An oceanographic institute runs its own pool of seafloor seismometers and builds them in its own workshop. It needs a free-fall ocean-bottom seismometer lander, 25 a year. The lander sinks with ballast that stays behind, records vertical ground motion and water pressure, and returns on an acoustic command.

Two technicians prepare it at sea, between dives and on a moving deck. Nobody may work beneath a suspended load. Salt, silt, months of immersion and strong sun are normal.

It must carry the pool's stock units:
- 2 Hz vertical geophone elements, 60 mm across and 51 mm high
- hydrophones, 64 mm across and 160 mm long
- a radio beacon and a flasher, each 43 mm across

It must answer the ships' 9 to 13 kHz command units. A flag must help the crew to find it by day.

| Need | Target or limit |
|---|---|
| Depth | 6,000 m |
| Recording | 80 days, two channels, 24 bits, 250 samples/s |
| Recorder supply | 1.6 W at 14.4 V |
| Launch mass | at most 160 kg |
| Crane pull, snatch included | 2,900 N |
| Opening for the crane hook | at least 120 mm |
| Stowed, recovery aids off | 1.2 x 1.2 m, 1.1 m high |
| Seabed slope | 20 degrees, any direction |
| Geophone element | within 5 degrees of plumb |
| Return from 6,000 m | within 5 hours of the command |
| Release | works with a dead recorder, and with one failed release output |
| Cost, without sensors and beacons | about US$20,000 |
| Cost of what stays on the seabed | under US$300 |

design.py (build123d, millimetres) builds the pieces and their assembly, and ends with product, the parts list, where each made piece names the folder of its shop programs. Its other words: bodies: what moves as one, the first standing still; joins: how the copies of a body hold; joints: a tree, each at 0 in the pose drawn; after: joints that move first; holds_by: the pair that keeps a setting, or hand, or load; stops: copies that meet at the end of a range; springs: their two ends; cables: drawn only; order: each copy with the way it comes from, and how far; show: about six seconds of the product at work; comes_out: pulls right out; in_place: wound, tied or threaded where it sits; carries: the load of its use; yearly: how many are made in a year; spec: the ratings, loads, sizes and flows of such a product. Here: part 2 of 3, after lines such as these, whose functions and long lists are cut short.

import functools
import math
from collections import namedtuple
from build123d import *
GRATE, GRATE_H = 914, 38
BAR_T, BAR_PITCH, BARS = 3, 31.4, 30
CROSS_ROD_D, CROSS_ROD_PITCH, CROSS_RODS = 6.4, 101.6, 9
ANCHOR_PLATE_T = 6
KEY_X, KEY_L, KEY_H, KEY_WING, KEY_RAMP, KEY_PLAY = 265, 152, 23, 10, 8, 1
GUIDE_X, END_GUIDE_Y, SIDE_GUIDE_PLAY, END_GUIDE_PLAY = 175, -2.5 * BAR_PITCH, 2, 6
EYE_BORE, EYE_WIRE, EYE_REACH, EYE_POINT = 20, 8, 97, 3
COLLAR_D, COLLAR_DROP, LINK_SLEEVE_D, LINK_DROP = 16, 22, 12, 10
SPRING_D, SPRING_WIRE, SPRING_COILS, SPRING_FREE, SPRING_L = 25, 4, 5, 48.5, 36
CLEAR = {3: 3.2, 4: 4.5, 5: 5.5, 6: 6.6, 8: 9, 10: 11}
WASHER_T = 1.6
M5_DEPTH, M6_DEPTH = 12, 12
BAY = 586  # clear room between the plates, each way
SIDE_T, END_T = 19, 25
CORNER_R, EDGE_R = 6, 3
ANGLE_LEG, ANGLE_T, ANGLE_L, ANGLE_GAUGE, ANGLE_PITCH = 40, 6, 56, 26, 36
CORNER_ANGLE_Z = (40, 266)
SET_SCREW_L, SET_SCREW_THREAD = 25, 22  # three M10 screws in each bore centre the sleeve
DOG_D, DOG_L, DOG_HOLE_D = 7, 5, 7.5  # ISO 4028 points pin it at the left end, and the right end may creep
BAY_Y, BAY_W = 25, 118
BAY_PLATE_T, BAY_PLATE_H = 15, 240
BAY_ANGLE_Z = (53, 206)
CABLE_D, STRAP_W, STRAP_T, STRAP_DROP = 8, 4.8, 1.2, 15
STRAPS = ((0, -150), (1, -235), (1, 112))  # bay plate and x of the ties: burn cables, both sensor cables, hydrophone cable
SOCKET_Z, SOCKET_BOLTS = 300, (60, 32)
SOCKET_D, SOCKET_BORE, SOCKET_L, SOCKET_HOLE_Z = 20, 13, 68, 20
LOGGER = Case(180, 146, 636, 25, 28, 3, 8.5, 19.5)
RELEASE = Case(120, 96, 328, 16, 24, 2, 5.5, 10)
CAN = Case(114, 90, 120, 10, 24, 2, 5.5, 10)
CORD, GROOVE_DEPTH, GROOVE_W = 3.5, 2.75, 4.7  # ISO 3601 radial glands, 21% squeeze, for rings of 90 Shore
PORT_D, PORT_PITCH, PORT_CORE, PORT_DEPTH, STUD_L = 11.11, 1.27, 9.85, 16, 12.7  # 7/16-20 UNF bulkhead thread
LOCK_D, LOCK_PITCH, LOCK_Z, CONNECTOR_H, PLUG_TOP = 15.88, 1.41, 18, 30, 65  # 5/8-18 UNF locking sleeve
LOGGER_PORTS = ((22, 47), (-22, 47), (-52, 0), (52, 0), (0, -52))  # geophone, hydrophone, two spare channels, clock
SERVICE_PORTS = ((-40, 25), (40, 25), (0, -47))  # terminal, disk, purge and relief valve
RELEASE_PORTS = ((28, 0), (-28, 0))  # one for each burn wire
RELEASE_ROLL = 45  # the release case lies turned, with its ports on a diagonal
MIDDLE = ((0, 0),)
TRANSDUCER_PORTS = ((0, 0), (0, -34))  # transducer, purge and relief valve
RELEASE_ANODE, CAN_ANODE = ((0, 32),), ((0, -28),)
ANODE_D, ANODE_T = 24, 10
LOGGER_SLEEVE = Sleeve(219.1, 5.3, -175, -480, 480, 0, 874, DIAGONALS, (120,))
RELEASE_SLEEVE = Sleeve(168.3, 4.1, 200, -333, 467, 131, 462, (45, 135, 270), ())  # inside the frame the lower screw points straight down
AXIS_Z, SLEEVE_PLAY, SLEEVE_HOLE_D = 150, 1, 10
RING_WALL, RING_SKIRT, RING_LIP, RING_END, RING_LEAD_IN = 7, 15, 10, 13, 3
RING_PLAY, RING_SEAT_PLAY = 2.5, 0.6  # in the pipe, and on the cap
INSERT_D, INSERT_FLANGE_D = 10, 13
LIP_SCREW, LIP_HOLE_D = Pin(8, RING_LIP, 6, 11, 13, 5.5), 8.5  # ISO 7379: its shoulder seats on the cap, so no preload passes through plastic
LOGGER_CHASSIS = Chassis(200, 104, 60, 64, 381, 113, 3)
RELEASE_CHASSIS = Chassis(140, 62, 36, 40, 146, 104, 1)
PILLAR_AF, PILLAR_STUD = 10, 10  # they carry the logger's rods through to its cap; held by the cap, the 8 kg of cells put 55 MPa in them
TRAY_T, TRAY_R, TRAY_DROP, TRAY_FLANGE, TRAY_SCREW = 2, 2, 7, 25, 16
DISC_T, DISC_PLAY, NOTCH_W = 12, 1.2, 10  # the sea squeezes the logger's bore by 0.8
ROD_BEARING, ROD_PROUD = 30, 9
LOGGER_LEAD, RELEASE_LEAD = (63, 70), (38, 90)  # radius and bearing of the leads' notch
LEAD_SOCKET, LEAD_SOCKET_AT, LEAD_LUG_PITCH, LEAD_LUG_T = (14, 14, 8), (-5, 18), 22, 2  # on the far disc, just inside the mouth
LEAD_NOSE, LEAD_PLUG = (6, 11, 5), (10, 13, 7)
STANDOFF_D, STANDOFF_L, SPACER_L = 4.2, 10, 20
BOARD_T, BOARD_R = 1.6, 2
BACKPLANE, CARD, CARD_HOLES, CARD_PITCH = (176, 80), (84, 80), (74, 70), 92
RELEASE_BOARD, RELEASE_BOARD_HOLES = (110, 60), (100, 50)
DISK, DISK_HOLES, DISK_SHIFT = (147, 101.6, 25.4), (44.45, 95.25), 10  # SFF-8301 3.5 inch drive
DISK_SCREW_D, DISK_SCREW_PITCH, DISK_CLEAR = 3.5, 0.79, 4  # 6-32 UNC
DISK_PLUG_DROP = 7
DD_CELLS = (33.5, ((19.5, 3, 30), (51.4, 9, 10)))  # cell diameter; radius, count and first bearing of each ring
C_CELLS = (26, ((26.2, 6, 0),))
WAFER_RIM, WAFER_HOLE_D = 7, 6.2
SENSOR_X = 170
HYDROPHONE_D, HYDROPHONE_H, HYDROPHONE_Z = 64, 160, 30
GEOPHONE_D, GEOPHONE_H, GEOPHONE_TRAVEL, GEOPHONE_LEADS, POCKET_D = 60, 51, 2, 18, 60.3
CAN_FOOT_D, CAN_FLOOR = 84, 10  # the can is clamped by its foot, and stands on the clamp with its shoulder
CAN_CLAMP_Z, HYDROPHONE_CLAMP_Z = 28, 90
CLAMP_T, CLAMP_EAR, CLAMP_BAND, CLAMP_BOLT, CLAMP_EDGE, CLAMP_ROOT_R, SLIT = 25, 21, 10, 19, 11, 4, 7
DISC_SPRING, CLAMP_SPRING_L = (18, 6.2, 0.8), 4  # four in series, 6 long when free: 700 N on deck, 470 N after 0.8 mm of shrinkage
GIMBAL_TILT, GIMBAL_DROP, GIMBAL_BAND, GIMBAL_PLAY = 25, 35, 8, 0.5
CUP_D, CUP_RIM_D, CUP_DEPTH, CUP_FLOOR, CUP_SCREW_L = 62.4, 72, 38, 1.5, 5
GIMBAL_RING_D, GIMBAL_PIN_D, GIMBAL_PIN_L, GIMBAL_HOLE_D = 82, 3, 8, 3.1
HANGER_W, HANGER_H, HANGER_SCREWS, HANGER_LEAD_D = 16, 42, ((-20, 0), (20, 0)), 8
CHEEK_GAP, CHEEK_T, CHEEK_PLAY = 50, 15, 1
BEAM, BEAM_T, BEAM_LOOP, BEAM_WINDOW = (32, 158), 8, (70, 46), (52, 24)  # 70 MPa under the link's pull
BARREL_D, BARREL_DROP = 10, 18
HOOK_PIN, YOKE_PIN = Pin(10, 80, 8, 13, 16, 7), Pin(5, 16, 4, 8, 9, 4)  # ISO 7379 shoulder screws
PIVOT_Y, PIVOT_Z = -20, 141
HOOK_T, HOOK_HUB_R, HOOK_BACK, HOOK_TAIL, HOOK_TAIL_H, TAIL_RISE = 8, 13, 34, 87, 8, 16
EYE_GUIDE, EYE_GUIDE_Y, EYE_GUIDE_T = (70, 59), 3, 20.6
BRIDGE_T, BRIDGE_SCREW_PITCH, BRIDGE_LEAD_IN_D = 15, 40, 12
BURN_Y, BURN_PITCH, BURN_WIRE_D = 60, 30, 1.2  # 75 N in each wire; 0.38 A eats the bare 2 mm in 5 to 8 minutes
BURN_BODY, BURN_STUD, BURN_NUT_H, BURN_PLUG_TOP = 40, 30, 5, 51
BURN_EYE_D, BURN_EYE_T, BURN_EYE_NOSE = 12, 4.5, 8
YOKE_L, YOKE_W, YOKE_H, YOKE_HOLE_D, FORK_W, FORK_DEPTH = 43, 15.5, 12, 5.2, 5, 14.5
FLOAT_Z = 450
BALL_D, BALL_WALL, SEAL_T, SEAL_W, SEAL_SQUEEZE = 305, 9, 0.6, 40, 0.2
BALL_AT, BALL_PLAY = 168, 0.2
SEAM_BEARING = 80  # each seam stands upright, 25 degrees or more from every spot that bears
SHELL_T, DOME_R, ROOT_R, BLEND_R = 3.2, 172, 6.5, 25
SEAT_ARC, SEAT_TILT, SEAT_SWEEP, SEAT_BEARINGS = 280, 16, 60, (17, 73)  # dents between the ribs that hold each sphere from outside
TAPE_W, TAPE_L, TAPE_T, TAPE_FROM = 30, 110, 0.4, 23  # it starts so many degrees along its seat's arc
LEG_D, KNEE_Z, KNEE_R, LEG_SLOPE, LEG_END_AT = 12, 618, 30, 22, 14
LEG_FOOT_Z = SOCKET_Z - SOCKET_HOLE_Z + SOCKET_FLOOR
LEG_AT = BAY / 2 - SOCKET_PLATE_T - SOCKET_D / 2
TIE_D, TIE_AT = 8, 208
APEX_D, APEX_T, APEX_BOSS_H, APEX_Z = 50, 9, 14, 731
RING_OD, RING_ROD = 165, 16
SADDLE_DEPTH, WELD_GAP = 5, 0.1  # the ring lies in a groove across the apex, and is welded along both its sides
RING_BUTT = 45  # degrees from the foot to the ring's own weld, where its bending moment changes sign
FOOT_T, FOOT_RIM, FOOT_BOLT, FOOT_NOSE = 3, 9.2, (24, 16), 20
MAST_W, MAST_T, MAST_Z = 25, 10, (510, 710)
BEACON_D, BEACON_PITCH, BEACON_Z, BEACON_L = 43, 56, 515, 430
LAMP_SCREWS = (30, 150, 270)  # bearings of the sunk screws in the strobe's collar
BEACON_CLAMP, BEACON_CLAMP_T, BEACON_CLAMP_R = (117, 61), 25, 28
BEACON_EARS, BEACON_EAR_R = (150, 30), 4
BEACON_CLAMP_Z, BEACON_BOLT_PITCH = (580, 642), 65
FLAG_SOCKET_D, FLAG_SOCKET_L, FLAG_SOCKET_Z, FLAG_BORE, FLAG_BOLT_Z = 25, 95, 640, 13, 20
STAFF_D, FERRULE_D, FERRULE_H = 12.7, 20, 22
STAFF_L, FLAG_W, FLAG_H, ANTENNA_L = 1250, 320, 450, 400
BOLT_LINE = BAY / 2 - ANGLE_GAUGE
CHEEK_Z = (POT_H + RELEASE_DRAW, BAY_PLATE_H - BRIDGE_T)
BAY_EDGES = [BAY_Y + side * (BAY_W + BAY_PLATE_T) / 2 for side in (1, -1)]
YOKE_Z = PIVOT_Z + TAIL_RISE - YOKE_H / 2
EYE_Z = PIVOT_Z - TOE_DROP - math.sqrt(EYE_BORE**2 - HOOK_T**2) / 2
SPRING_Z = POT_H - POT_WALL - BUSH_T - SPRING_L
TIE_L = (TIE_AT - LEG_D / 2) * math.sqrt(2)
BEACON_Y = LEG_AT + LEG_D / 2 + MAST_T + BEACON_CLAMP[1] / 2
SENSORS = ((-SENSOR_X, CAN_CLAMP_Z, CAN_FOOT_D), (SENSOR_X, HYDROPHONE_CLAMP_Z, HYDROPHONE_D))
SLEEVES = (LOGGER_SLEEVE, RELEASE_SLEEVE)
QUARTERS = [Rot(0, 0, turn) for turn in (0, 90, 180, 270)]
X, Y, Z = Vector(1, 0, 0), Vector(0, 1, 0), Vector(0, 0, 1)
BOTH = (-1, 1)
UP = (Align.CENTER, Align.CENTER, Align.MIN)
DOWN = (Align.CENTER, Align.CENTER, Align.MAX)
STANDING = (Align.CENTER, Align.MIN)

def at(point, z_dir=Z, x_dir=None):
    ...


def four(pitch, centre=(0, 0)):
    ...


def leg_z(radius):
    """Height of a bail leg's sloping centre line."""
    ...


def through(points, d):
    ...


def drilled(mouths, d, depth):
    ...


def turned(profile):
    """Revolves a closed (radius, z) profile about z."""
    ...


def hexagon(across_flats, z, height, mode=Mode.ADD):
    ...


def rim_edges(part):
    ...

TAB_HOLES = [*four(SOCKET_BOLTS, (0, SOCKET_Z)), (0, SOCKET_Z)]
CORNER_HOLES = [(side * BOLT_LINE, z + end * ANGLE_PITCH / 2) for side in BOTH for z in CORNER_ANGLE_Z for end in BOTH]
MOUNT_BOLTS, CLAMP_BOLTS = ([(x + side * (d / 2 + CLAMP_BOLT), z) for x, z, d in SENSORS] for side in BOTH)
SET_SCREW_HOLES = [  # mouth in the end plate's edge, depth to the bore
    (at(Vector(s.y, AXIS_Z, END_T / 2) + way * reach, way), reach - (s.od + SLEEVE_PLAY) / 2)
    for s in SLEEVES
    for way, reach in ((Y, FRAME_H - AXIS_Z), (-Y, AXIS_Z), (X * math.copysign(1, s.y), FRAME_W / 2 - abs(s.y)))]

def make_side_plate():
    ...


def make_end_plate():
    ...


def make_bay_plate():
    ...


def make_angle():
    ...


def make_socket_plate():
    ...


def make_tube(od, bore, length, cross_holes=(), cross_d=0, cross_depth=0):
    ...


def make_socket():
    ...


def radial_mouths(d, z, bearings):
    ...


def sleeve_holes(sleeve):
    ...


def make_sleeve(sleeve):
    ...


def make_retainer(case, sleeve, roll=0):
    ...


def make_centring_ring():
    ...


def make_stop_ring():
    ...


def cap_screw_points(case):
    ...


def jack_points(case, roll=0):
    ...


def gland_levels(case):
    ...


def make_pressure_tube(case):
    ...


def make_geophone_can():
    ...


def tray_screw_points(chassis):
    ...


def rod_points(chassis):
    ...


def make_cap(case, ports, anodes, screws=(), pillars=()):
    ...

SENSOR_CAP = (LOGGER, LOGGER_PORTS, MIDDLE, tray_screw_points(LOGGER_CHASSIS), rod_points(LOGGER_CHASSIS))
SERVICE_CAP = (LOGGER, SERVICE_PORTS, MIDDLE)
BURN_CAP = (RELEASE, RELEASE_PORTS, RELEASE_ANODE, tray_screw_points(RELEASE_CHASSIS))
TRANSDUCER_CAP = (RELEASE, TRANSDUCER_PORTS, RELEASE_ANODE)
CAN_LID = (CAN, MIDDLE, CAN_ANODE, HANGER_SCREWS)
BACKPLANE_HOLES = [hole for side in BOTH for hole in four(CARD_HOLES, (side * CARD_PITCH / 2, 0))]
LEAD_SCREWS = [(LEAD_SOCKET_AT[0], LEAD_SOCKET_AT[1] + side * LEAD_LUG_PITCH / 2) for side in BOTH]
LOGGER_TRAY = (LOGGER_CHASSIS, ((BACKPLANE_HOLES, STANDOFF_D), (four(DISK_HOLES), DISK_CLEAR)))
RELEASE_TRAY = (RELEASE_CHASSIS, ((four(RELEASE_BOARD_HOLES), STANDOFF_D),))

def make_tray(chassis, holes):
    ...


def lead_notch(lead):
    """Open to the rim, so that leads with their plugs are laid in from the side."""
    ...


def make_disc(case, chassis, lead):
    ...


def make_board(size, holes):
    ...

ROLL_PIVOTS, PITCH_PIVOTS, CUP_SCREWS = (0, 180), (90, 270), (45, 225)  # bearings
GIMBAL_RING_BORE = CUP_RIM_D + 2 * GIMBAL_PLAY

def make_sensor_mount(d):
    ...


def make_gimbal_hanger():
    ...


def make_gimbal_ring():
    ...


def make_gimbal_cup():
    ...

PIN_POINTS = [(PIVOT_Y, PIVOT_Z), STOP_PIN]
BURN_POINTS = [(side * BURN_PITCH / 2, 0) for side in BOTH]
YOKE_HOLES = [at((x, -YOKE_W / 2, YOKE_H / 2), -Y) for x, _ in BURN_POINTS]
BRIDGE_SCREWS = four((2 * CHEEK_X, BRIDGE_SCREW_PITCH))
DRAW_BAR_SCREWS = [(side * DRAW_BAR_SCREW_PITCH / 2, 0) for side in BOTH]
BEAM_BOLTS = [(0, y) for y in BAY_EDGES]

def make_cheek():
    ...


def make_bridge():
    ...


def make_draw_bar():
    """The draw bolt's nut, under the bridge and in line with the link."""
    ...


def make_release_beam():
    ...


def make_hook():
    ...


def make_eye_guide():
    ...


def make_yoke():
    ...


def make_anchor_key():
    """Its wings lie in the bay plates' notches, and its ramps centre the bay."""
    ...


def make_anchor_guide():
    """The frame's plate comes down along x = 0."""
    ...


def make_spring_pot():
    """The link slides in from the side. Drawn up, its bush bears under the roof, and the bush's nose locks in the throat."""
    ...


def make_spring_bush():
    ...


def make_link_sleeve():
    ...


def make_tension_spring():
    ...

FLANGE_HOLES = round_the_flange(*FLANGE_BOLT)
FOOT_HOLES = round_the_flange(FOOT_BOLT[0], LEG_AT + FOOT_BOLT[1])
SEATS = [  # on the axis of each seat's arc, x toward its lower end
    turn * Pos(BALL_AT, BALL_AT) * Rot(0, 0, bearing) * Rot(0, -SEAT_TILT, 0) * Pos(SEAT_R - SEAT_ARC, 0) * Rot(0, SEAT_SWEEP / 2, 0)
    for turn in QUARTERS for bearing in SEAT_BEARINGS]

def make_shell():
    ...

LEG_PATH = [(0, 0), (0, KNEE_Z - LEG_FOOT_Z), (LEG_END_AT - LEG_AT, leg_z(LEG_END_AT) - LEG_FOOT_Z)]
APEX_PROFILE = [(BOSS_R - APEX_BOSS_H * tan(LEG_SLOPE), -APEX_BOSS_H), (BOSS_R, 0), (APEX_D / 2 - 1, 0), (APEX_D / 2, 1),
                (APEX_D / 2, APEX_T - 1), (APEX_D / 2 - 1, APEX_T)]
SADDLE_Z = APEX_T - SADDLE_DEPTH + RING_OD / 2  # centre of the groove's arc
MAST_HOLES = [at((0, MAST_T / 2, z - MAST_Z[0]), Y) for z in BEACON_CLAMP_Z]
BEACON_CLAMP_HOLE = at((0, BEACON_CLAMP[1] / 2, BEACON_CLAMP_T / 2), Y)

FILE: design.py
BEACON_EAR_HOLES = [at((side * BEACON_BOLT_PITCH, BEACON_EARS[1] / 2, BEACON_CLAMP_T / 2), Y) for side in BOTH]
FLAG_HOLE = at((FLAG_SOCKET_D / 2, 0, FLAG_BOLT_Z), X)


def make_leg():
    with BuildPart() as leg:
        with BuildLine(Plane.YZ):
            FilletPolyline(*LEG_PATH, radius=KNEE_R)
        with BuildSketch():
            Circle(LEG_D / 2)
        sweep()
        chamfer(leg.faces().filter_by(GeomType.PLANE).edges(), 1)
        through([at((0, 0, SOCKET_Z - LEG_FOOT_Z), Y)], CLEAR[6])
    return leg.part


def make_tie():
    with BuildPart() as tie:
        Cylinder(TIE_D / 2, TIE_L + 2 * TIE_D, rotation=(0, 90, 0))
        for end in BOTH:
            split(bisect_by=Plane((end * TIE_L / 2, 0, 0), z_dir=(-end, 1, 0)))
    return tie.part


def make_foot():
    bolts = [(side * FOOT_BOLT[0], FOOT_BOLT[1]) for side in BOTH]
    with BuildPart() as foot:
        with BuildSketch():
            Polygon((0, 0), bolts[1], (0, FOOT_NOSE), bolts[0], align=None)
            offset(amount=FOOT_RIM)
        extrude(amount=FOOT_T)
        through(MIDDLE, LEG_D + 0.3)
        through(bolts, CLEAR[6])
    return foot.part


def make_apex():
    with BuildPart() as apex:
        turned([(0, -APEX_BOSS_H), *APEX_PROFILE, (0, APEX_T)])
        with Locations(at((0, 0, SADDLE_Z), X, Z)):
            add(make_lifting_ring(), mode=Mode.SUBTRACT)
    return apex.part


def make_lifting_ring():
    with BuildPart() as ring:
        Torus((RING_OD - RING_ROD) / 2, RING_ROD / 2)
    return ring.part


def make_mast():
    with BuildPart() as mast:
        Box(MAST_W, MAST_T, MAST_Z[1] - MAST_Z[0], align=UP)
        through(MAST_HOLES, 6)
    return mast.part


def beacon_clamp_sketch():
    with BuildSketch() as plan:
        RectangleRounded(*BEACON_CLAMP, BEACON_CLAMP_R)
        RectangleRounded(*BEACON_EARS, EDGE_R)
        fillet([plan.vertices().sort_by_distance(root)[0] for root in four((BEACON_CLAMP[0], BEACON_EARS[1]))], BEACON_EAR_R)
        with GridLocations(BEACON_EARS[0], 0, 2, 1):
            Rectangle(BEACON_EARS[0] - BEACON_PITCH, SLIT, mode=Mode.SUBTRACT)
        with GridLocations(BEACON_PITCH, 0, 2, 1):
            Circle(BEACON_D / 2, mode=Mode.SUBTRACT)
    return plan.sketch


def make_beacon_clamp():
    with BuildPart() as clamp:
        extrude(beacon_clamp_sketch(), BEACON_CLAMP_T)
        through([BEACON_CLAMP_HOLE, *BEACON_EAR_HOLES], CLEAR[6])
    return clamp.part


def make_flag_socket():
    return make_tube(FLAG_SOCKET_D, FLAG_BORE, FLAG_SOCKET_L, [FLAG_HOLE], CLEAR[4], FLAG_SOCKET_D)


# Standard parts


def shank(d, length):
    return [(0, -length), (0.4 * d, -length), (d / 2, 0.1 * d - length), (d / 2, 0)]


def make_hex_bolt(length, d=6):
    flats, head = {6: (10, 4), 8: (13, 5.3)}[d]
    with BuildPart() as bolt:
        turned([*shank(d, length), (flats / 2, 0), (0.6 * flats, 0.1 * d), (0.6 * flats, head - 0.1 * d), (0.49 * flats, head), (0, head)])
        hexagon(flats, -length, length + head, Mode.INTERSECT)
    return bolt.part


def make_cap_screw(d, length):
    head, key = {4: (7, 3), 5: (8.5, 4), 6: (10, 5)}[d]
    with BuildPart() as screw:
        turned([*shank(d, length), (head / 2, 0), (head / 2, 0.9 * d), (0.45 * head, d), (0, d)])
        hexagon(key, d, -d / 2, Mode.SUBTRACT)
    return screw.part


def make_button_screw(length):
    with BuildPart() as screw:
        with BuildSketch(Plane.XZ):
            with BuildLine():
                Polyline((2.5, 3.3), (0, 3.3), *shank(6, length), (5.25, 0), (5.25, 0.5))
                RadiusArc((2.5, 3.3), (5.25, 0.5), 6)
            make_face()
        revolve(axis=Axis.Z)
        hexagon(4, 3.3, -2, Mode.SUBTRACT)
    return screw.part


def make_pan_screw(d, length, head, height):
    with BuildPart() as screw:
        turned([*shank(d, length), (head / 2, 0), (head / 2, height), (0, height)])
        fillet(screw.edges().sort_by(Axis.Z)[-1], 0.55 * height)
        with Locations(Pos(0, 0, height), Pos(0, 0, height) * Rot(0, 0, 90)):
            Box(head / 2, d / 5, height, mode=Mode.SUBTRACT)
    return screw.part


def make_set_screw(d=10, length=SET_SCREW_L):
    with BuildPart() as screw:
        turned([*shank(d, length), (0, 0)])
        hexagon(d / 2, 0, -0.6 * d, Mode.SUBTRACT)
    return screw.part


def make_dog_screw():
    with BuildPart() as screw:
        add(make_set_screw())
        with Locations((0, 0, -SET_SCREW_L)):
            Cylinder(DOG_D / 2, DOG_L, align=DOWN)
    return screw.part


def make_shoulder_screw(pin):
    r, tip = (pin.d - 0.04) / 2, -pin.grip - pin.thread_l
    with BuildPart() as screw:
        turned([(0, tip), (pin.thread / 2, tip), (pin.thread / 2, -pin.grip), (r, -pin.grip), (r, 0),
                (pin.head / 2, 0), (pin.head / 2, pin.head_h), (0, pin.head_h)])
        hexagon(pin.d / 2, pin.head_h, -0.6 * pin.head_h, Mode.SUBTRACT)
    return screw.part


def make_nut(d, across_flats, height, collar=0):
    with BuildPart() as nut:
        hexagon(across_flats, 0, height)
        if collar:
            Cylinder(0.45 * across_flats, height + collar, align=UP)
        through(MIDDLE, d)
    return nut.part


def make_flange_nut():
    with BuildPart() as nut:
        turned([(0, 0), (7.1, 0), (7.1, 1.1), (4.5, 2.2), (4.5, 7.3), (0, 7.3)])
        hexagon(10, 0, 6)
        through(MIDDLE, 6)
    return nut.part


def make_barrel_nut():
    with BuildPart() as nut:
        Cylinder(BARREL_D / 2, BAY_PLATE_T, rotation=(90, 0, 0))
        through(MIDDLE, 6)
        with Locations((0, BAY_PLATE_T / 2, 0)):
            Box(1.2, 3, BARREL_D, mode=Mode.SUBTRACT)
    return nut.part


def make_rod(length):
    with BuildPart() as rod:
        Cylinder(3, length, align=DOWN)
    return rod.part


def make_o_ring(case):
    """As fitted: the stock size is stretched 1 to 3% onto its gland."""
    with BuildPart() as ring:
        Torus(case.bore / 2 - GROOVE_DEPTH + CORD / 2, CORD / 2)
    return ring.part


def make_cable_tie():
    """Drawn tight through a bay plate's hole and over two cables on its edge."""
    low = math.sqrt(CLEAR[6] ** 2 - STRAP_W**2) / 2
    with BuildPart() as tie:
        with BuildSketch() as loop:
            with Locations((0, low)):
                Rectangle(2 * CABLE_D, STRAP_DROP + CABLE_D - low, align=STANDING)
            fillet(loop.vertices().group_by(Axis.Y)[-1], CABLE_D / 2)
            inside = loop.face()
            offset(amount=STRAP_T)
            with Locations((CABLE_D, STRAP_DROP - 4)):
                Rectangle(10, 7)
            add(inside, mode=Mode.SUBTRACT)
        extrude(amount=STRAP_W / 2, both=True)
    return tie.part


def make_spacer(across_flats, length, d, stud, depth):
    with BuildPart() as spacer:
        hexagon(across_flats, 0, length)
        Cylinder(d / 2, stud, align=DOWN)
        drilled([(0, 0, length)], d, depth)
    return spacer.part


def make_dowel():
    with BuildPart() as pin:
        Cylinder(GIMBAL_PIN_D / 2, GIMBAL_PIN_L, align=UP)
        chamfer(rim_edges(pin), 0.3)
    return pin.part


def make_insert():
    """Pressed in from inside the ring, so that its screw draws the flange home."""
    with BuildPart() as insert:
        Cylinder(INSERT_D / 2, RING_WALL, align=DOWN)
        Cylinder(INSERT_FLANGE_D / 2, 1, align=UP)
        through(MIDDLE, 8)
    return insert.part


def make_disc_springs():
    """Two pairs, each rim to rim, as squeezed."""
    od, bore, t = DISC_SPRING
    rise = CLAMP_SPRING_L / 4
    with BuildPart() as stack:
        turned([(bore / 2, 0), (bore / 2 + 1, 0), (od / 2, rise - t), (od / 2, rise), (od / 2 - 1, rise), (bore / 2, t)])
        mirror(about=Plane.XY.offset(rise))
        mirror(about=Plane.XY.offset(2 * rise))
    return stack.part


def make_eye_bolt():
    with BuildPart() as bolt:
        Torus((EYE_BORE + EYE_WIRE) / 2, EYE_WIRE / 2, rotation=(90, 0, 0))
        turned([(0, -EYE_REACH), (1.5, -EYE_REACH), (4, EYE_POINT - EYE_REACH), (4, -COLLAR_DROP), (COLLAR_D / 2, -COLLAR_DROP),
                (COLLAR_D / 2, 3 - COLLAR_DROP), (5, -13), (0, -13)])
    return bolt.part


# Bought units


def make_grate():
    with BuildPart() as grate:
        with GridLocations(0, BAR_PITCH, 1, BARS):
            Box(GRATE, BAR_T, GRATE_H, align=DOWN)
        with Locations((0, 0, -CROSS_ROD_D / 2 - 1)), GridLocations(CROSS_ROD_PITCH, 0, CROSS_RODS, 1):
            Cylinder(CROSS_ROD_D / 2, (BARS - 1) * BAR_PITCH, rotation=(90, 0, 0))
    return grate.part


def make_hemisphere():
    with BuildPart() as half:
        Sphere(BALL_D / 2)
        Sphere(BALL_D / 2 - BALL_WALL, mode=Mode.SUBTRACT)
        split(bisect_by=Plane.XY)
    return half.part


def make_float_seal():
    with BuildPart() as band:
        with BuildSketch(Plane.XZ):
            Circle(BALL_D / 2 + SEAL_T)
            Circle(BALL_D / 2 - SEAL_SQUEEZE, mode=Mode.SUBTRACT)
            Rectangle(BALL_D, SEAL_W, align=(Align.MAX, Align.CENTER), mode=Mode.INTERSECT)
        revolve(axis=Axis.Z)
    return band.part


def make_tape():
    radius = SEAT_ARC + SHELL_T + TAPE_T / 2
    with BuildPart() as tape:
        with BuildSketch():
            with Locations((radius, 0)):
                Rectangle(TAPE_T, TAPE_W)
        revolve(axis=-Axis.Y, revolution_arc=math.degrees(TAPE_L / radius))
    return tape.part


def port_stud(hex_height):
    Cylinder(PORT_D / 2, STUD_L, align=DOWN)
    hexagon(19, 0, hex_height)


def make_connector():
    with BuildPart() as connector:
        port_stud(10)
        Cylinder(LOCK_D / 2, CONNECTOR_H, align=UP)
        drilled([(x, y, CONNECTOR_H) for x, y in four((6, 6))], 3, 10)
    return connector.part


def make_plug(top):
    with BuildPart() as plug:
        turned([(LOCK_D / 2, LOCK_Z), (11, LOCK_Z), (11, 42), (7.5, 44), (5, top), (0, top), (0, CONNECTOR_H), (LOCK_D / 2, CONNECTOR_H)])
    return plug.part


def make_relief_valve():
    """The sea holds its poppet shut; gas from the cells or from a leak lifts it. The case is purged through it."""
    with BuildPart() as valve:
        port_stud(8)
        turned([(0, 8), (6.5, 8), (6.5, 9), (8, 9), (8, 12), (7, 13), (0, 13)])
        drilled([(0, 0, 13)], 3, 4)
        drilled([at((0, 0, -STUD_L), -Z)], 6, STUD_L)
    return valve.part


def lead_nose(mode):
    """The plug's nose, keyed by one cut corner."""
    with BuildSketch(Plane((LEAD_SOCKET[0] / 2, 0, LEAD_SOCKET[2] / 2), x_dir=Y, z_dir=X)) as section:
        Rectangle(*LEAD_NOSE[1:])
        chamfer(section.vertices().sort_by_distance(LEAD_NOSE[1:])[0], 2)
    extrude(section.sketch, -LEAD_NOSE[0], mode=mode)


def make_lead_socket():
    with BuildPart() as socket:
        with BuildSketch():
            SlotCenterToCenter(LEAD_LUG_PITCH, 8, rotation=90)
        extrude(amount=LEAD_LUG_T)
        Box(*LEAD_SOCKET, align=UP)
        lead_nose(Mode.SUBTRACT)
        through([(0, side * LEAD_LUG_PITCH / 2) for side in BOTH], CLEAR[3])
    return socket.part


def make_lead_plug():
    with BuildPart() as plug:
        with Locations(((LEAD_SOCKET[0] + LEAD_PLUG[0]) / 2, 0, LEAD_SOCKET[2] / 2)):
            Box(*LEAD_PLUG)
        lead_nose(Mode.ADD)
    return plug.part


def make_transducer():
    with BuildPart() as transducer:
        turned([(0, 10), (14, 10), (14, 45), (35, 55), (35, 135), (0, 135)])
        fillet(transducer.edges().sort_by(Axis.Z)[-1], 15)
        port_stud(10)
    return transducer.part


def make_hydrophone():
    r = HYDROPHONE_D / 2
    with BuildPart() as hydrophone:
        turned([(0, 0), (r - 3, 0), (r - 3, 38), (r, 41), (r, 125), (9, 135), (5, HYDROPHONE_H), (0, HYDROPHONE_H)])
        fillet(hydrophone.edges().sort_by(Axis.Z)[0], 12)
    return hydrophone.part


def make_disk():
    with BuildPart() as disk:
        with Locations((-DISK_SHIFT, 0)):
            Box(*DISK, align=DOWN)
        fillet(disk.edges().filter_by(Axis.Z), 3)
        with Locations((DISK[0] / 2 - DISK_SHIFT, 0, -DISK_PLUG_DROP)):
            Box(10, 88, 9, mode=Mode.SUBTRACT)
        drilled(four(DISK_HOLES), DISK_SCREW_D, 6)
    return disk.part


def make_battery(chassis, lead, cell_d, rings):
    """Rings of cells between two end wafers, which slide on the chassis rods; the rods and the leads lie in the flutes."""
    with BuildPart() as pack:
        for radius, count, bearing in rings:
            with Locations((0, 0, 1)), PolarLocations(radius, count, bearing):
                Cylinder(cell_d / 2, chassis.pack_l - 2, align=UP)
        with BuildSketch(Plane.XY, Plane.XY.offset(chassis.pack_l - 1)):
            Circle(chassis.rod_r + WAFER_RIM)
            lead_notch(lead)
        extrude(amount=1)
        through(rod_points(chassis), WAFER_HOLE_D)
    return pack.part


def make_geophone():
    """The case with its magnet, and the holes of the coil's two leads."""
    with BuildPart() as case:
        Cylinder(GEOPHONE_D / 2, GEOPHONE_H, align=UP)
        with Locations((0, 0, 6)):
            Cylinder(GEOPHONE_D / 2 - 5, GEOPHONE_H - 12, align=UP, mode=Mode.SUBTRACT)
        Cylinder(16, GEOPHONE_H, align=UP)
        drilled([(side * GEOPHONE_LEADS, 0, GEOPHONE_H) for side in BOTH], 2, 7)
    return case.part


def make_geophone_mass():
    """The coil on its bobbin, which the element's own springs carry."""
    half = GEOPHONE_H / 2 - 6 - GEOPHONE_TRAVEL
    with BuildPart() as mass:
        turned([(16.1, -half), (24.9, -half), (24.9, 4 - half), (22, 4 - half), (22, half - 4), (24.9, half - 4), (24.9, half), (16.1, half)])
    return mass.part


def make_burn_wire():
    """The potted stud with its two contacts and cathode sleeve, and the wire down to the end of the bare spot."""
    r, end = BURN_WIRE_D / 2, YOKE_Z + BURN_EYE_NOSE - CHEEK_Z[1]
    with BuildPart() as wire:
        turned([(0, end), (r, end), (r, -BURN_BODY - 8), (8, -BURN_BODY), (8, 0), (5, 0), (5, BURN_STUD), (0, BURN_STUD)])
    return wire.part


def make_burn_eye():
    """The swaged eye below the bare spot, coated like the wire."""
    with BuildPart() as eye:
        Cylinder(BURN_EYE_D / 2, BURN_EYE_T, rotation=(90, 0, 0))
        Cylinder(1.5, BURN_EYE_NOSE, align=UP)
        through([at((0, 0, 0), Y)], YOKE_HOLE_D)
    return eye.part


def make_burn_plug():
    """Its sleeve screws onto the stud and locks the nut."""
    seat = BRIDGE_T + BURN_NUT_H
    with BuildPart() as plug:
        turned([(5, seat), (8, seat), (8, 39), (6, 41), (5, BURN_PLUG_TOP), (0, BURN_PLUG_TOP), (0, BURN_STUD), (5, BURN_STUD)])
    return plug.part


def beacon_tube(head):
    """The battery tube above its pressure switch, and a head (radius, height above the tube)."""
    r = BEACON_D / 2
    turned([(0, 0), (r - 2, 0), (r, 2), (r, 30), (r - 1, 31), (r, 32), (r, BEACON_L), *((x, BEACON_L + z) for x, z in head)])


def make_radio():
    r = BEACON_D / 2
    with BuildPart() as radio:
        beacon_tube([(r - 1, 1), (r, 2), (r, 24), (10, 36), (8, 36), (5, 62), (1, 64), (1, 64 + ANTENNA_L), (0, 64 + ANTENNA_L)])
    return radio.part


def make_strobe():
    with BuildPart() as strobe:
        beacon_tube([(0, 0)])
    return strobe.part


def make_strobe_lamp():
    with BuildPart() as lamp:
        turned([(0, 0), (BEACON_D / 2, 0), (BEACON_D / 2, 8), (7, 8), (7, 50), (0, 50)])
        fillet(lamp.edges().sort_by(Axis.Z)[-1], 5)
        screws = radial_mouths(BEACON_D, 4, LAMP_SCREWS)
        drilled(screws, 5, 0.6)
        with BuildSketch(*[Plane(screw) for screw in screws]):
            RegularPolygon(1.25, 6, major_radius=False)
        extrude(amount=-3, mode=Mode.SUBTRACT)
    return lamp.part


def make_strobe_lens():
    with BuildPart() as lens:
        with BuildSketch(Plane.XZ):
            SlotOverall(140, BEACON_D, rotation=90)
            SlotOverall(128, BEACON_D - 12, rotation=90, mode=Mode.SUBTRACT)
            split(bisect_by=Plane.YZ)
        revolve(axis=Axis.Z)
        split(bisect_by=Plane.XY.offset(8))
    return lens.part


def make_staff():
    with BuildPart() as staff:
        Cylinder(STAFF_D / 2, STAFF_L, align=UP)
        top = FLAG_SOCKET_L + FERRULE_H
        turned([(0, FLAG_SOCKET_L), (FERRULE_D / 2, FLAG_SOCKET_L), (FERRULE_D / 2, top - 4), (STAFF_D / 2, top), (0, top)])
        through([FLAG_HOLE], CLEAR[4])
    return staff.part


def make_flag():
    with BuildPart() as flag:
        with BuildSketch():
            with BuildLine():
                sides = [Spline(*[(FLAG_W * k / 4, side / 2 + wave) for k, wave in enumerate((0, -14, 6, -18, -4))]) for side in BOTH]
                for end in (0, 1):
                    Line(sides[0] @ end, sides[1] @ end)
            make_face()
            Circle(STAFF_D / 2 + 1)
            Circle(STAFF_D / 2, mode=Mode.SUBTRACT)
        extrude(amount=FLAG_H, dir=-Z)
    return flag.part


# Where each copy sits, in the lander's frame; z of a fastener's place points to its head

LANDER = Pos(0, 0, GRATE_H)
FLIP = Rot(180, 0, 0)


def lifted(places, z):
    return [place * Pos(0, 0, z) for place in places]


def behind(places, grip):
    """The far side of what a bolt passes through."""
    return [place * Pos(0, 0, -grip) * FLIP for place in places]


def on(place, points, z=0):
    return [place * Pos(x, y, z) for x, y in points]


def case_mouths(case, sleeve, roll=0):
    return [at((sleeve.case_x + end * case.length / 2, sleeve.y, AXIS_Z), X * end, Y * end) * Rot(0, 0, roll) for end in BOTH]


def tray_place(nose, chassis):
    return nose * at((0, -TRAY_DROP, -chassis.length / 2), Y, -Z)


def disc_places(nose, chassis):
    first = -chassis.length - DISC_T
    return [nose * Pos(0, 0, z) for z in (first, first - chassis.packs * chassis.pack_l - DISC_T)]


def retainer_grip(sleeve):
    """From the sleeve's outside to where the flange of an insert meets the retainer's bore."""
    bore = (sleeve.od - RING_PLAY) / 2 - sleeve.wall - RING_WALL
    return sleeve.od / 2 - math.sqrt(bore**2 - (INSERT_FLANGE_D / 2) ** 2)


def guide_place(x, y, away):
    return at((x, y, 0), away.cross(Z), away) * Pos(0, 0, -ANCHOR_PLATE_T / 2)


def angle_place(end, y, inward, z):
    """An angle in the corner between an end plate and the plate at y, whose face looks inward."""
    return at((end * BAY / 2, y, z), Z * (-end * inward), -X * end)


logger_caps, release_caps = case_mouths(LOGGER, LOGGER_SLEEVE), case_mouths(RELEASE, RELEASE_SLEEVE, RELEASE_ROLL)
can_lid = Pos(-SENSOR_X, BAY_Y, CAN_CLAMP_Z + CLAMP_T / 2 + CAN.length)
caps = [*((LOGGER, cap) for cap in logger_caps), *((RELEASE, cap) for cap in release_caps), (CAN, can_lid)]
racks = ((logger_caps[0] * Pos(0, 0, -LOGGER.spigot), LOGGER_CHASSIS), (release_caps[0] * Pos(0, 0, -RELEASE.spigot), RELEASE_CHASSIS))
far_discs = [disc_places(*rack)[1] for rack in racks]
lead_sockets = [disc * Pos(*LEAD_SOCKET_AT) * FLIP for disc in far_discs]
logger_tray, release_tray = (tray_place(*rack) for rack in racks)
board_z = STANDOFF_L - TRAY_T
card_z = board_z + BOARD_T + SPACER_L
logger_ports, service_ports = on(logger_caps[0], LOGGER_PORTS, LOGGER.flange), on(logger_caps[1], SERVICE_PORTS, LOGGER.flange)
release_ports, can_port = on(release_caps[0], RELEASE_PORTS, RELEASE.flange), can_lid * Pos(0, 0, CAN.flange)
hanger = can_lid * Pos(0, 0, -CAN.spigot)
gimbal = hanger * Pos(0, 0, -GIMBAL_DROP)
geophone = gimbal * Pos(0, 0, -CUP_DEPTH)
gimbal_pins = radial_mouths(GIMBAL_RING_D - 2 * GIMBAL_PIN_L, 0, PITCH_PIVOTS) + radial_mouths(GIMBAL_RING_BORE, 0, ROLL_PIVOTS)
anodes = [anode for (case, cap), points in zip(caps, (MIDDLE, MIDDLE, RELEASE_ANODE, RELEASE_ANODE, CAN_ANODE)) for anode in on(cap, points, case.flange)]
side_faces = [at((0, side * (BAY / 2 + SIDE_T), 0), Y * side, -X * side) for side in BOTH]
end_faces = [at((end * (BAY / 2 + END_T), 0, 0), X * end, Y * end) for end in BOTH]
bay_faces = [at((0, BAY_Y + side * (BAY_W / 2 + BAY_PLATE_T), 0), Y * side, -X * side) for side in (1, -1)]
bay_bolts = [bolt for face in bay_faces for z in BAY_ANGLE_Z for bolt in on(face, four((2 * BOLT_LINE, ANGLE_PITCH), (0, z)))]
end_bolts = [bolt for end, face in zip(BOTH, end_faces) for bolt in on(face, CORNER_HOLES + TAB_HOLES[:4] + [
    hole for z in BAY_ANGLE_Z for hole in four((BAY_W - 2 * ANGLE_GAUGE, ANGLE_PITCH), (end * BAY_Y, z))])]
side_bolts = [bolt for face in side_faces for bolt in on(face, CORNER_HOLES + TAB_HOLES[:4])]
leg_bolts = [face * Pos(0, SOCKET_Z) for face in side_faces + end_faces]
sleeves = [at((s.start, s.y, AXIS_Z), X, Y) for s in SLEEVES]
end_plates = [at((x, 0, 0), X, Y) for x in (-BAY / 2 - END_T, BAY / 2)]
clamps = [Pos(x, BAY_Y, z - CLAMP_T / 2) for x, z, _ in SENSORS]

mount_bolts = [at((x, BAY_Y + side * (BAY_W / 2 + BAY_PLATE_T), z), Y * side) for side in (1, -1) for x, z in MOUNT_BOLTS]
clamp_bolts = [at((x, BAY_Y - CLAMP_EAR, z), -Y) for x, z in CLAMP_BOLTS]
clamp_nuts = behind(clamp_bolts, CLAMP_EAR + BAY_W / 2 + BAY_PLATE_T)
pins = [at((-CHEEK_GAP / 2 - CHEEK_T, y, z), -X) for y, z in PIN_POINTS]
bridge, beam, yoke = Pos(0, 0, CHEEK_Z[1]), Pos(0, 0, BAY_PLATE_H), Pos(0, BURN_Y, YOKE_Z - YOKE_H / 2)
burn_wires = on(bridge * Pos(0, BURN_Y), BURN_POINTS)
yoke_pins = [yoke * hole for hole in YOKE_HOLES]
release_rings = lifted(case_mouths(RELEASE, RELEASE_SLEEVE), RELEASE.flange)
dog_screws, set_screws = (
    [plate * mouth * Pos(0, 0, SET_SCREW_L - depth - SLEEVE_PLAY / 2) for mouth, depth in SET_SCREW_HOLES] for plate in end_plates)
retainer_screws = [(s, place * mouth) for place, s in zip(sleeves, SLEEVES) for mouth in sleeve_holes(s)]
float_pack = Pos(0, 0, FLOAT_Z)
balls = [float_pack * turn * Pos(BALL_AT, BALL_AT) * Rot(0, 0, SEAM_BEARING) * Rot(0, 90, 0) for turn in QUARTERS]
flange_top, flange_bottom = on(float_pack, FLANGE_HOLES, SHELL_T), behind(on(float_pack, FLANGE_HOLES + FOOT_HOLES), SHELL_T)
beacons = [Pos(side * BEACON_PITCH / 2, BEACON_Y, BEACON_Z) for side in BOTH]
beacon_clamps = [Pos(0, BEACON_Y, z - BEACON_CLAMP_T / 2) for z in BEACON_CLAMP_Z]
ear_bolts = [clamp * hole for hole in BEACON_EAR_HOLES for clamp in beacon_clamps]
beacon_bolts = [clamp * BEACON_CLAMP_HOLE for clamp in beacon_clamps]
flag_socket = Pos(0, LEG_AT + LEG_D / 2 - FLAG_SOCKET_D / 2, FLAG_SOCKET_Z)

PLACES = {
    "Grate": [Pos()],
    "Eye bolt": [Pos(0, 0, EYE_Z)],
    "Anchor key": [at((end * KEY_X - ANCHOR_PLATE_T / 2, BAY_Y, 0), X, Y) for end in BOTH],
    "Anchor guide": [
        *(guide_place(end * GUIDE_X, BAY_Y + side * (BAY_W / 2 + BAY_PLATE_T + SIDE_GUIDE_PLAY), Y * side) for end in BOTH for side in BOTH),
        *(guide_place(end * (BAY / 2 - END_GUIDE_PLAY), END_GUIDE_Y, -X * end) for end in BOTH)],
    "Spring pot": [Pos()],
    "Spring bush": [Pos(0, 0, SPRING_Z + SPRING_L)],
    "Link sleeve": [Pos(0, 0, SPRING_Z)],
    "Tension spring": [Pos(0, 0, SPRING_Z)],
    "Tension washer": behind([Pos(0, 0, SPRING_Z)], 0),
    "Tension nut": behind([Pos(0, 0, SPRING_Z)], 2),
    "Side plate": lifted(side_faces, -SIDE_T),
    "End plate": end_plates,
    "Bay plate": [at((0, BAY_Y + y, 0), -Y, X) for y in (BAY_W / 2 + BAY_PLATE_T, -BAY_W / 2)],
    "Angle": [*(angle_place(end, BAY_Y + side * BAY_W / 2, -side, z) for end in BOTH for side in BOTH for z in BAY_ANGLE_Z),
              *(angle_place(end, side * BAY / 2, -side, z) for side in BOTH for end in BOTH for z in CORNER_ANGLE_Z)],
    "Bay washer": bay_bolts,
    "Bay bolt": lifted(bay_bolts, WASHER_T),
    "End washer": end_bolts,
    "End bolt": lifted(end_bolts, WASHER_T),
    "Side washer": side_bolts,
    "Side bolt": lifted(side_bolts, WASHER_T),
    "Socket plate": [turn * at((0, BAY / 2, SOCKET_Z), -Y, X) for turn in QUARTERS],
    "Leg socket": [turn * Pos(0, LEG_AT, SOCKET_Z - SOCKET_HOLE_Z) for turn in QUARTERS],
    "Leg washer": leg_bolts,
    "Short leg bolt": lifted(leg_bolts[:2], WASHER_T),
    "Leg bolt": lifted(leg_bolts[2:], WASHER_T),
    "Logger sleeve": sleeves[:1],
    "Release sleeve": sleeves[1:],
    "Set screw": set_screws,
    "Dog screw": dog_screws,
    "Logger retainer": lifted(logger_caps, LOGGER.flange),
    "Release retainer": release_rings[1:],
    "Centring ring": release_rings[:1],
    "Stop ring": release_rings[:1],
    "Nylon screw": [screw for _, screw in retainer_screws],
    "Retainer insert": [insert for s, screw in retainer_screws for insert in behind([screw], retainer_grip(s))],
    "Lip screw": [screw for case, cap in caps[:4] for screw in on(cap, jack_points(case), case.flange + RING_LIP)],
    "Logger tube": lifted(logger_caps[1:], -LOGGER.length),
    "Sensor cap": logger_caps[:1],
    "Service cap": logger_caps[1:],
    "Logger seal": [cap * Pos(0, 0, z) for cap in logger_caps for z in gland_levels(LOGGER)],
    "Release tube": lifted(release_caps[1:], -RELEASE.length),
    "Burn cap": release_caps[:1],
    "Transducer cap": release_caps[1:],
    "Release seal": [cap * Pos(0, 0, z) for cap in release_caps for z in gland_levels(RELEASE)],
    "Long cap screw": [screw for cap in logger_caps for screw in on(cap, cap_screw_points(LOGGER), LOGGER.grip)],
    "Cap screw": [screw for case, cap in caps[2:] for screw in on(cap, cap_screw_points(case), case.grip)],
    "Bulkhead connector": [*logger_ports, *service_ports[:2], *release_ports, can_port],
    "Cable plug": [*logger_ports[:2], *release_ports, can_port],
    "Dummy plug": logger_ports[2:] + service_ports[:2],
    "Relief valve": service_ports[2:] + on(release_caps[1], TRANSDUCER_PORTS[1:], RELEASE.flange),
    "Transducer": lifted(release_caps[1:], RELEASE.flange),
    "Anode": anodes,
    "Anode screw": lifted(anodes, ANODE_T),
    "Logger tray": [logger_tray],
    "Release tray": [release_tray],
    "Tray screw": [screw for nose, c in racks for screw in (
        *behind(on(nose, tray_screw_points(c)), TRAY_T), *on(nose, tray_screw_points(c), TRAY_T - c.length))],
    "Pillar": behind(on(racks[0][0], rod_points(LOGGER_CHASSIS)), 0),
    "Lead socket": lead_sockets,
    "Lead plug": lead_sockets,
    "Lug screw": [screw for disc in far_discs for screw in behind(on(disc, LEAD_SCREWS), LEAD_LUG_T)],
    "Standoff": on(logger_tray, BACKPLANE_HOLES, -TRAY_T) + on(release_tray, four(RELEASE_BOARD_HOLES), -TRAY_T),
    "Backplane": lifted([logger_tray], board_z),
    "Card spacer": on(logger_tray, BACKPLANE_HOLES, board_z + BOARD_T),
    "Analogue card": on(logger_tray, [(-CARD_PITCH / 2, 0)], card_z),
    "Power card": on(logger_tray, [(CARD_PITCH / 2, 0)], card_z),
    "Acoustic board": lifted([release_tray], board_z),
    "Board screw": on(logger_tray, BACKPLANE_HOLES, card_z + BOARD_T) + on(release_tray, four(RELEASE_BOARD_HOLES), board_z + BOARD_T),
    "Disk": [logger_tray * Pos(0, 0, -TRAY_T)],
    "Disk screw": on(logger_tray, four(DISK_HOLES)),
    "Logger disc": disc_places(*racks[0]),
    "Release disc": disc_places(*racks[1]),
    "Logger battery": [disc_places(*racks[0])[1] * Pos(0, 0, DISC_T + k * LOGGER_CHASSIS.pack_l) for k in (2, 1, 0)],
    "Release battery": [disc_places(*racks[1])[1] * Pos(0, 0, DISC_T)],
    "Logger rod": on(disc_places(*racks[0])[0], rod_points(LOGGER_CHASSIS), DISC_T + ROD_PROUD),
    "Release rod": on(disc_places(*racks[1])[0], rod_points(RELEASE_CHASSIS), DISC_T + ROD_PROUD),
    "Rod nut": [*(nut for disc, (_, c) in zip(far_discs, racks) for nut in behind(on(disc, rod_points(c)), 0)),
                *on(disc_places(*racks[1])[0], rod_points(RELEASE_CHASSIS), DISC_T)],
    "Geophone can": [can_lid * Pos(0, 0, -CAN.length)],
    "Can lid": [can_lid],
    "Can seal": [can_lid * Pos(0, 0, z) for z in gland_levels(CAN)],
    "Geophone": [geophone],
    "Geophone mass": [geophone * Pos(0, 0, GEOPHONE_H / 2)],
    "Gimbal hanger": [hanger],
    "Hanger screw": behind(on(hanger, HANGER_SCREWS), TRAY_T),
    "Gimbal ring": [gimbal],
    "Gimbal cup": [gimbal],
    "Gimbal pin": [gimbal * pin for pin in gimbal_pins],
    "Element screw": [gimbal * screw for screw in radial_mouths(GEOPHONE_D + 2 * CUP_SCREW_L, 0, CUP_SCREWS)],
    "Hydrophone": [Pos(SENSOR_X, BAY_Y, HYDROPHONE_Z)],
    "Geophone mount": clamps[:1],
    "Hydrophone mount": clamps[1:],
    "Clamp washer": clamp_bolts + clamp_nuts,
    "Clamp bolt": lifted(clamp_bolts, WASHER_T),
    "Clamp spring": lifted(clamp_nuts, WASHER_T),
    "Clamp nut": lifted(clamp_nuts, WASHER_T + CLAMP_SPRING_L),
    "Mount washer": mount_bolts,
    "Mount bolt": lifted(mount_bolts, WASHER_T),
    "Cheek": [at((x, 0, 0), X, Y) for x in (-CHEEK_GAP / 2 - CHEEK_T, CHEEK_GAP / 2)],
    "Shoulder screw": pins,
    "Pin nut": behind(pins, HOOK_PIN.grip),
    "Eye guide": [at((x, 0, 0), X, Y) for x in (-CHEEK_GAP / 2, CHEEK_GAP / 2 - EYE_GUIDE_T)],
    "Hook": [at((-HOOK_T / 2, PIVOT_Y, PIVOT_Z), X, Y)],
    "Bridge": [bridge],
    "Bridge screw": on(bridge, BRIDGE_SCREWS, BRIDGE_T),
    "Draw bar": lifted([bridge], -BEAM_T),
    "Draw bar screw": behind(on(bridge, DRAW_BAR_SCREWS), BEAM_T),
    "Release beam": [beam],
    "Barrel nut": [nut * turn for nut, turn in zip(on(beam, BEAM_BOLTS, -BARREL_DROP), QUARTERS[2::-2])],
    "Beam washer": on(beam, BEAM_BOLTS, BEAM_T),
    "Beam bolt": on(beam, BEAM_BOLTS, BEAM_T + WASHER_T),
    "Draw washer": lifted([beam], BEAM_T),
    "Draw bolt": lifted([beam], BEAM_T + WASHER_T),
    "Burn wire": burn_wires,
    "Burn eye": on(yoke, BURN_POINTS, YOKE_H / 2),
    "Burn nut": lifted(burn_wires, BRIDGE_T),
    "Burn plug": burn_wires,
    "Yoke": [yoke],
    "Yoke pin": yoke_pins,
    "Yoke nut": behind(yoke_pins, YOKE_PIN.grip),
    "Cable tie": [at((x, BAY_EDGES[plate], BAY_PLATE_H - STRAP_DROP), X, Y) for plate, x in STRAPS],
    "Float shell": [float_pack * FLIP, float_pack],
    "Hemisphere": [ball * half for ball in balls for half in (FLIP, Pos())],
    "Float seal": balls,
    "Reflective strip": [float_pack * seat * Rot(0, -TAPE_FROM, 0) for seat in SEATS],
    "Flange washer": flange_top + flange_bottom,
    "Flange bolt": lifted(flange_top, WASHER_T) + on(float_pack, FOOT_HOLES, SHELL_T + FOOT_T),
    "Flange nut": lifted(flange_bottom, WASHER_T),
    "Bail leg": [turn * Pos(0, LEG_AT, LEG_FOOT_Z) for turn in QUARTERS],
    "Bail tie": [turn * Rot(0, 0, 45) * Pos(0, (TIE_AT + LEG_D / 2) / math.sqrt(2), leg_z(TIE_AT)) for turn in QUARTERS],
    "Bail foot": [turn * Pos(0, LEG_AT, FLOAT_Z + SHELL_T) for turn in QUARTERS],
    "Apex": [Pos(0, 0, APEX_Z)],
    "Lifting ring": [at((0, 0, APEX_Z + SADDLE_Z + WELD_GAP), X, -Z) * Rot(0, 0, RING_BUTT)],
    "Beacon mast": [Pos(0, LEG_AT + (LEG_D + MAST_T) / 2, MAST_Z[0])],
    "Beacon clamp": beacon_clamps,
    "Beacon washer": ear_bolts + beacon_bolts,
    "Ear bolt": lifted(ear_bolts, WASHER_T),
    "Beacon bolt": lifted(beacon_bolts, WASHER_T),
    "Beacon nut": behind(ear_bolts, BEACON_EARS[1]),
    "Radio beacon": beacons[:1],
    "Strobe": beacons[1:],
    "Strobe lamp": lifted(beacons[1:], BEACON_L),
    "Strobe lens": lifted(beacons[1:], BEACON_L),
    "Flag socket": [flag_socket],
    "Flag staff": [flag_socket],
    "Flag": [flag_socket * Pos(0, 0, STAFF_L)],
    "Flag screw": [flag_socket * FLAG_HOLE],
    "Flag nut": behind([flag_socket * FLAG_HOLE], FLAG_SOCKET_D),
}


def placed(name, piece):
    return [LANDER * place * piece for place in PLACES[name]]


if __name__ == "__main__":
    washer, large_washer = make_tube(12, 6.4, WASHER_T), make_tube(18, 6.4, WASHER_T)
    lock_nut_m4, lock_nut, lock_nut_m8 = make_nut(4, 7, 3.2, 1.8), make_nut(6, 10, 5.2, 1.8), make_nut(8, 13, 6.8, 2.4)
    screw_m5 = make_cap_screw(5, 20)
    assembly = Compound(children=[
        *placed("Grate", make_grate()),  # Grate
        *placed("Eye bolt", make_eye_bolt()),  # Eye bolt
        *placed("Spring pot", make_spring_pot()),  # Spring pot
        *placed("Spring bush", make_spring_bush()),  # Spring bush
        *placed("Link sleeve", make_link_sleeve()),  # Link sleeve
        *placed("Tension spring", make_tension_spring()),  # Tension spring
        *placed("Tension washer", make_tube(24, 8.4, 2)),  # Tension washer
        *placed("Tension nut", lock_nut_m8),  # Tension nut
        *placed("Anchor key", make_anchor_key()),  # Anchor key
        *placed("Anchor guide", make_anchor_guide()),  # Anchor guide
        *placed("Side plate", make_side_plate()),  # Side plate
        *placed("End plate", make_end_plate()),  # End plate
        *placed("Bay plate", make_bay_plate()),  # Bay plate
        *placed("Angle", make_angle()),  # Angle
        *placed("Bay washer", washer),  # Bay washer
        *placed("Bay bolt", make_hex_bolt(25)),  # Bay bolt
        *placed("End washer", washer),  # End washer
        *placed("End bolt", make_hex_bolt(35)),  # End bolt
        *placed("Side washer", washer),  # Side washer
        *placed("Side bolt", make_hex_bolt(30)),  # Side bolt
        *placed("Socket plate", make_socket_plate()),  # Socket plate
        *placed("Leg socket", make_socket()),  # Leg socket
        *placed("Leg washer", washer),  # Leg washer
        *placed("Short leg bolt", make_hex_bolt(50)),  # Short leg bolt
        *placed("Leg bolt", make_hex_bolt(55)),  # Leg bolt
        *placed("Logger sleeve", make_sleeve(LOGGER_SLEEVE)),  # Logger sleeve
        *placed("Release sleeve", make_sleeve(RELEASE_SLEEVE)),  # Release sleeve
        *placed("Set screw", make_set_screw()),  # Set screw
        *placed("Dog screw", make_dog_screw()),  # Dog screw
        *placed("Logger retainer", make_retainer(LOGGER, LOGGER_SLEEVE)),  # Logger retainer
        *placed("Release retainer", make_retainer(RELEASE, RELEASE_SLEEVE, RELEASE_ROLL)),  # Release retainer
        *placed("Centring ring", make_centring_ring()),  # Centring ring
        *placed("Stop ring", make_stop_ring()),  # Stop ring
        *placed("Nylon screw", make_pan_screw(8, 20, 16, 6)),  # Nylon screw
        *placed("Retainer insert", make_insert()),  # Retainer insert
        *placed("Lip screw", make_shoulder_screw(LIP_SCREW)),  # Lip screw
        *placed("Logger tube", make_pressure_tube(LOGGER)),  # Logger tube
        *placed("Sensor cap", make_cap(*SENSOR_CAP)),  # Sensor cap
        *placed("Service cap", make_cap(*SERVICE_CAP)),  # Service cap
        *placed("Logger seal", make_o_ring(LOGGER)),  # Logger seal
        *placed("Release tube", make_pressure_tube(RELEASE)),  # Release tube
        *placed("Burn cap", make_cap(*BURN_CAP)),  # Burn cap
        *placed("Transducer cap", make_cap(*TRANSDUCER_CAP)),  # Transducer cap
        *placed("Release seal", make_o_ring(RELEASE)),  # Release seal
        *placed("Long cap screw", make_cap_screw(5, 30)),  # Long cap screw
        *placed("Cap screw", screw_m5),  # Cap screw
        *placed("Bulkhead connector", make_connector()),  # Bulkhead connector
        *placed("Cable plug", make_plug(PLUG_TOP)),  # Cable plug
        *placed("Dummy plug", make_plug(52)),  # Dummy plug
        *placed("Relief valve", make_relief_valve()),  # Relief valve
        *placed("Transducer", make_transducer()),  # Transducer
        *placed("Anode", make_tube(ANODE_D, CLEAR[5], ANODE_T)),  # Anode
        *placed("Anode screw", screw_m5),  # Anode screw
        *placed("Logger tray", make_tray(*LOGGER_TRAY)),  # Logger tray
        *placed("Release tray", make_tray(*RELEASE_TRAY)),  # Release tray
        *placed("Tray screw", make_cap_screw(5, 12)),  # Tray screw
        *placed("Pillar", make_spacer(PILLAR_AF, LOGGER_CHASSIS.length, 6, PILLAR_STUD, M6_DEPTH)),  # Pillar
        *placed("Lead socket", make_lead_socket()),  # Lead socket
        *placed("Lead plug", make_lead_plug()),  # Lead plug
        *placed("Lug screw", make_pan_screw(3, 10, 5.6, 2.4)),  # Lug screw
        *placed("Standoff", make_tube(STANDOFF_D, 3, STANDOFF_L)),  # Standoff
        *placed("Backplane", make_board(BACKPLANE, BACKPLANE_HOLES)),  # Backplane
        *placed("Card spacer", make_spacer(5.5, SPACER_L, 3, 6, 7)),  # Card spacer
        *placed("Analogue card", make_board(CARD, four(CARD_HOLES))),  # Analogue card
        *placed("Power card", make_board(CARD, four(CARD_HOLES))),  # Power card
        *placed("Acoustic board", make_board(RELEASE_BOARD, four(RELEASE_BOARD_HOLES))),  # Acoustic board
        *placed("Board screw", make_pan_screw(3, 6, 5.6, 2.4)),  # Board screw
        *placed("Disk", make_disk()),  # Disk
        *placed("Disk screw", make_pan_screw(DISK_SCREW_D, 6, 6.8, 2.4)),  # Disk screw
        *placed("Logger disc", make_disc(LOGGER, LOGGER_CHASSIS, LOGGER_LEAD)),  # Logger disc
        *placed("Release disc", make_disc(RELEASE, RELEASE_CHASSIS, RELEASE_LEAD)),  # Release disc
        *placed("Logger battery", make_battery(LOGGER_CHASSIS, LOGGER_LEAD, *DD_CELLS)),  # Logger battery
        *placed("Release battery", make_battery(RELEASE_CHASSIS, RELEASE_LEAD, *C_CELLS)),  # Release battery
        *placed("Logger rod", make_rod(LOGGER_CHASSIS.rod_l)),  # Logger rod
        *placed("Release rod", make_rod(RELEASE_CHASSIS.rod_l)),  # Release rod
        *placed("Rod nut", make_flange_nut()),  # Rod nut
        *placed("Geophone can", make_geophone_can()),  # Geophone can
        *placed("Can lid", make_cap(*CAN_LID)),  # Can lid
        *placed("Can seal", make_o_ring(CAN)),  # Can seal
        *placed("Geophone", make_geophone()),  # Geophone
        *placed("Geophone mass", make_geophone_mass()),  # Geophone mass
        *placed("Gimbal hanger", make_gimbal_hanger()),  # Gimbal hanger
        *placed("Hanger screw", make_cap_screw(5, 12)),  # Hanger screw
        *placed("Gimbal ring", make_gimbal_ring()),  # Gimbal ring
        *placed("Gimbal cup", make_gimbal_cup()),  # Gimbal cup
        *placed("Gimbal pin", make_dowel()),  # Gimbal pin
        *placed("Element screw", make_set_screw(3, CUP_SCREW_L)),  # Element screw
        *placed("Hydrophone", make_hydrophone()),  # Hydrophone
        *placed("Geophone mount", make_sensor_mount(CAN_FOOT_D)),  # Geophone mount
        *placed("Hydrophone mount", make_sensor_mount(HYDROPHONE_D)),  # Hydrophone mount
        *placed("Clamp washer", large_washer),  # Clamp washer
        *placed("Clamp bolt", make_hex_bolt(120)),  # Clamp bolt
        *placed("Clamp spring", make_disc_springs()),  # Clamp spring
        *placed("Clamp nut", lock_nut),  # Clamp nut
        *placed("Mount washer", large_washer),  # Mount washer
        *placed("Mount bolt", make_hex_bolt(35)),  # Mount bolt
        *placed("Cheek", make_cheek()),  # Cheek
        *placed("Shoulder screw", make_shoulder_screw(HOOK_PIN)),  # Shoulder screw
        *placed("Pin nut", lock_nut_m8),  # Pin nut
        *placed("Eye guide", make_eye_guide()),  # Eye guide
        *placed("Hook", make_hook()),  # Hook
        *placed("Bridge", make_bridge()),  # Bridge
        *placed("Bridge screw", make_cap_screw(5, 25)),  # Bridge screw
        *placed("Draw bar", make_draw_bar()),  # Draw bar
        *placed("Draw bar screw", screw_m5),  # Draw bar screw
        *placed("Release beam", make_release_beam()),  # Release beam
        *placed("Barrel nut", make_barrel_nut()),  # Barrel nut
        *placed("Beam washer", washer),  # Beam washer
        *placed("Beam bolt", make_hex_bolt(35)),  # Beam bolt
        *placed("Draw washer", make_tube(16, 8.4, WASHER_T)),  # Draw washer
        *placed("Draw bolt", make_hex_bolt(50, 8)),  # Draw bolt
        *placed("Burn wire", make_burn_wire()),  # Burn wire
        *placed("Burn eye", make_burn_eye()),  # Burn eye
        *placed("Burn nut", make_nut(10, 16, BURN_NUT_H)),  # Burn nut
        *placed("Yoke", make_yoke()),  # Yoke
        *placed("Yoke pin", make_shoulder_screw(YOKE_PIN)),  # Yoke pin
        *placed("Yoke nut", lock_nut_m4),  # Yoke nut
        *placed("Burn plug", make_burn_plug()),  # Burn plug
        *placed("Cable tie", make_cable_tie()),  # Cable tie
        *placed("Float shell", make_shell()),  # Float shell
        *placed("Hemisphere", make_hemisphere()),  # Hemisphere
        *placed("Float seal", make_float_seal()),  # Float seal
        *placed("Reflective strip", make_tape()),  # Reflective strip
        *placed("Flange washer", large_washer),  # Flange washer
        *placed("Flange bolt", make_button_screw(20)),  # Flange bolt
        *placed("Flange nut", lock_nut),  # Flange nut
        *placed("Bail leg", make_leg()),  # Bail leg
        *placed("Bail tie", make_tie()),  # Bail tie
        *placed("Bail foot", make_foot()),  # Bail foot
        *placed("Apex", make_apex()),  # Apex
        *placed("Lifting ring", make_lifting_ring()),  # Lifting ring
        *placed("Beacon mast", make_mast()),  # Beacon mast
        *placed("Beacon clamp", make_beacon_clamp()),  # Beacon clamp
        *placed("Beacon washer", washer),  # Beacon washer
        *placed("Ear bolt", make_hex_bolt(40)),  # Ear bolt
        *placed("Beacon bolt", make_hex_bolt(70)),  # Beacon bolt
        *placed("Beacon nut", lock_nut),  # Beacon nut
        *placed("Radio beacon", make_radio()),  # Radio beacon
        *placed("Strobe", make_strobe()),  # Strobe
        *placed("Strobe lamp", make_strobe_lamp()),  # Strobe lamp
        *placed("Strobe lens", make_strobe_lens()),  # Strobe lens
        *placed("Flag socket", make_flag_socket()),  # Flag socket
        *placed("Flag staff", make_staff()),  # Flag staff
        *placed("Flag", make_flag()),  # Flag
        *placed("Flag screw", make_cap_screw(4, 35)),  # Flag screw
        *placed("Flag nut", lock_nut_m4),  # Flag nut
    ])


# The product


def copies(name, first=1, last=None):
    return [f"{name}-{k}" for k in range(first, (last or len(PLACES[name])) + 1)]


def place_of(copy):
    name, _, number = copy.rpartition("-")
    return PLACES[name][int(number) - 1]


def spot(place, point=(0, 0, 0)):
    return [round(v, 3) for v in (LANDER * place * Pos(*point)).position]


def way_of(place, direction=Z):
    return [round(v, 5) + 0 for v in (place * Pos(*direction)).position - place.position]


def put(names, way, travel=60):
    return [{"put": [names] if isinstance(names, str) else names, "from": list(way), "travel": travel}]


def fit(*sets, travel=45):
    """Steps that bring each copy in along its own z; copies that come the same way share a step."""
    steps = []
    for names in sets:
        ways = {}
        for name in [names] if isinstance(names, str) else names:
            ways.setdefault(tuple(way_of(place_of(name))), []).append(name)
        for way, alike in ways.items():
            steps += put(alike, way, travel)
    return steps


def group(name, *steps):
    return [{"group": name, "steps": sum(steps, [])}]
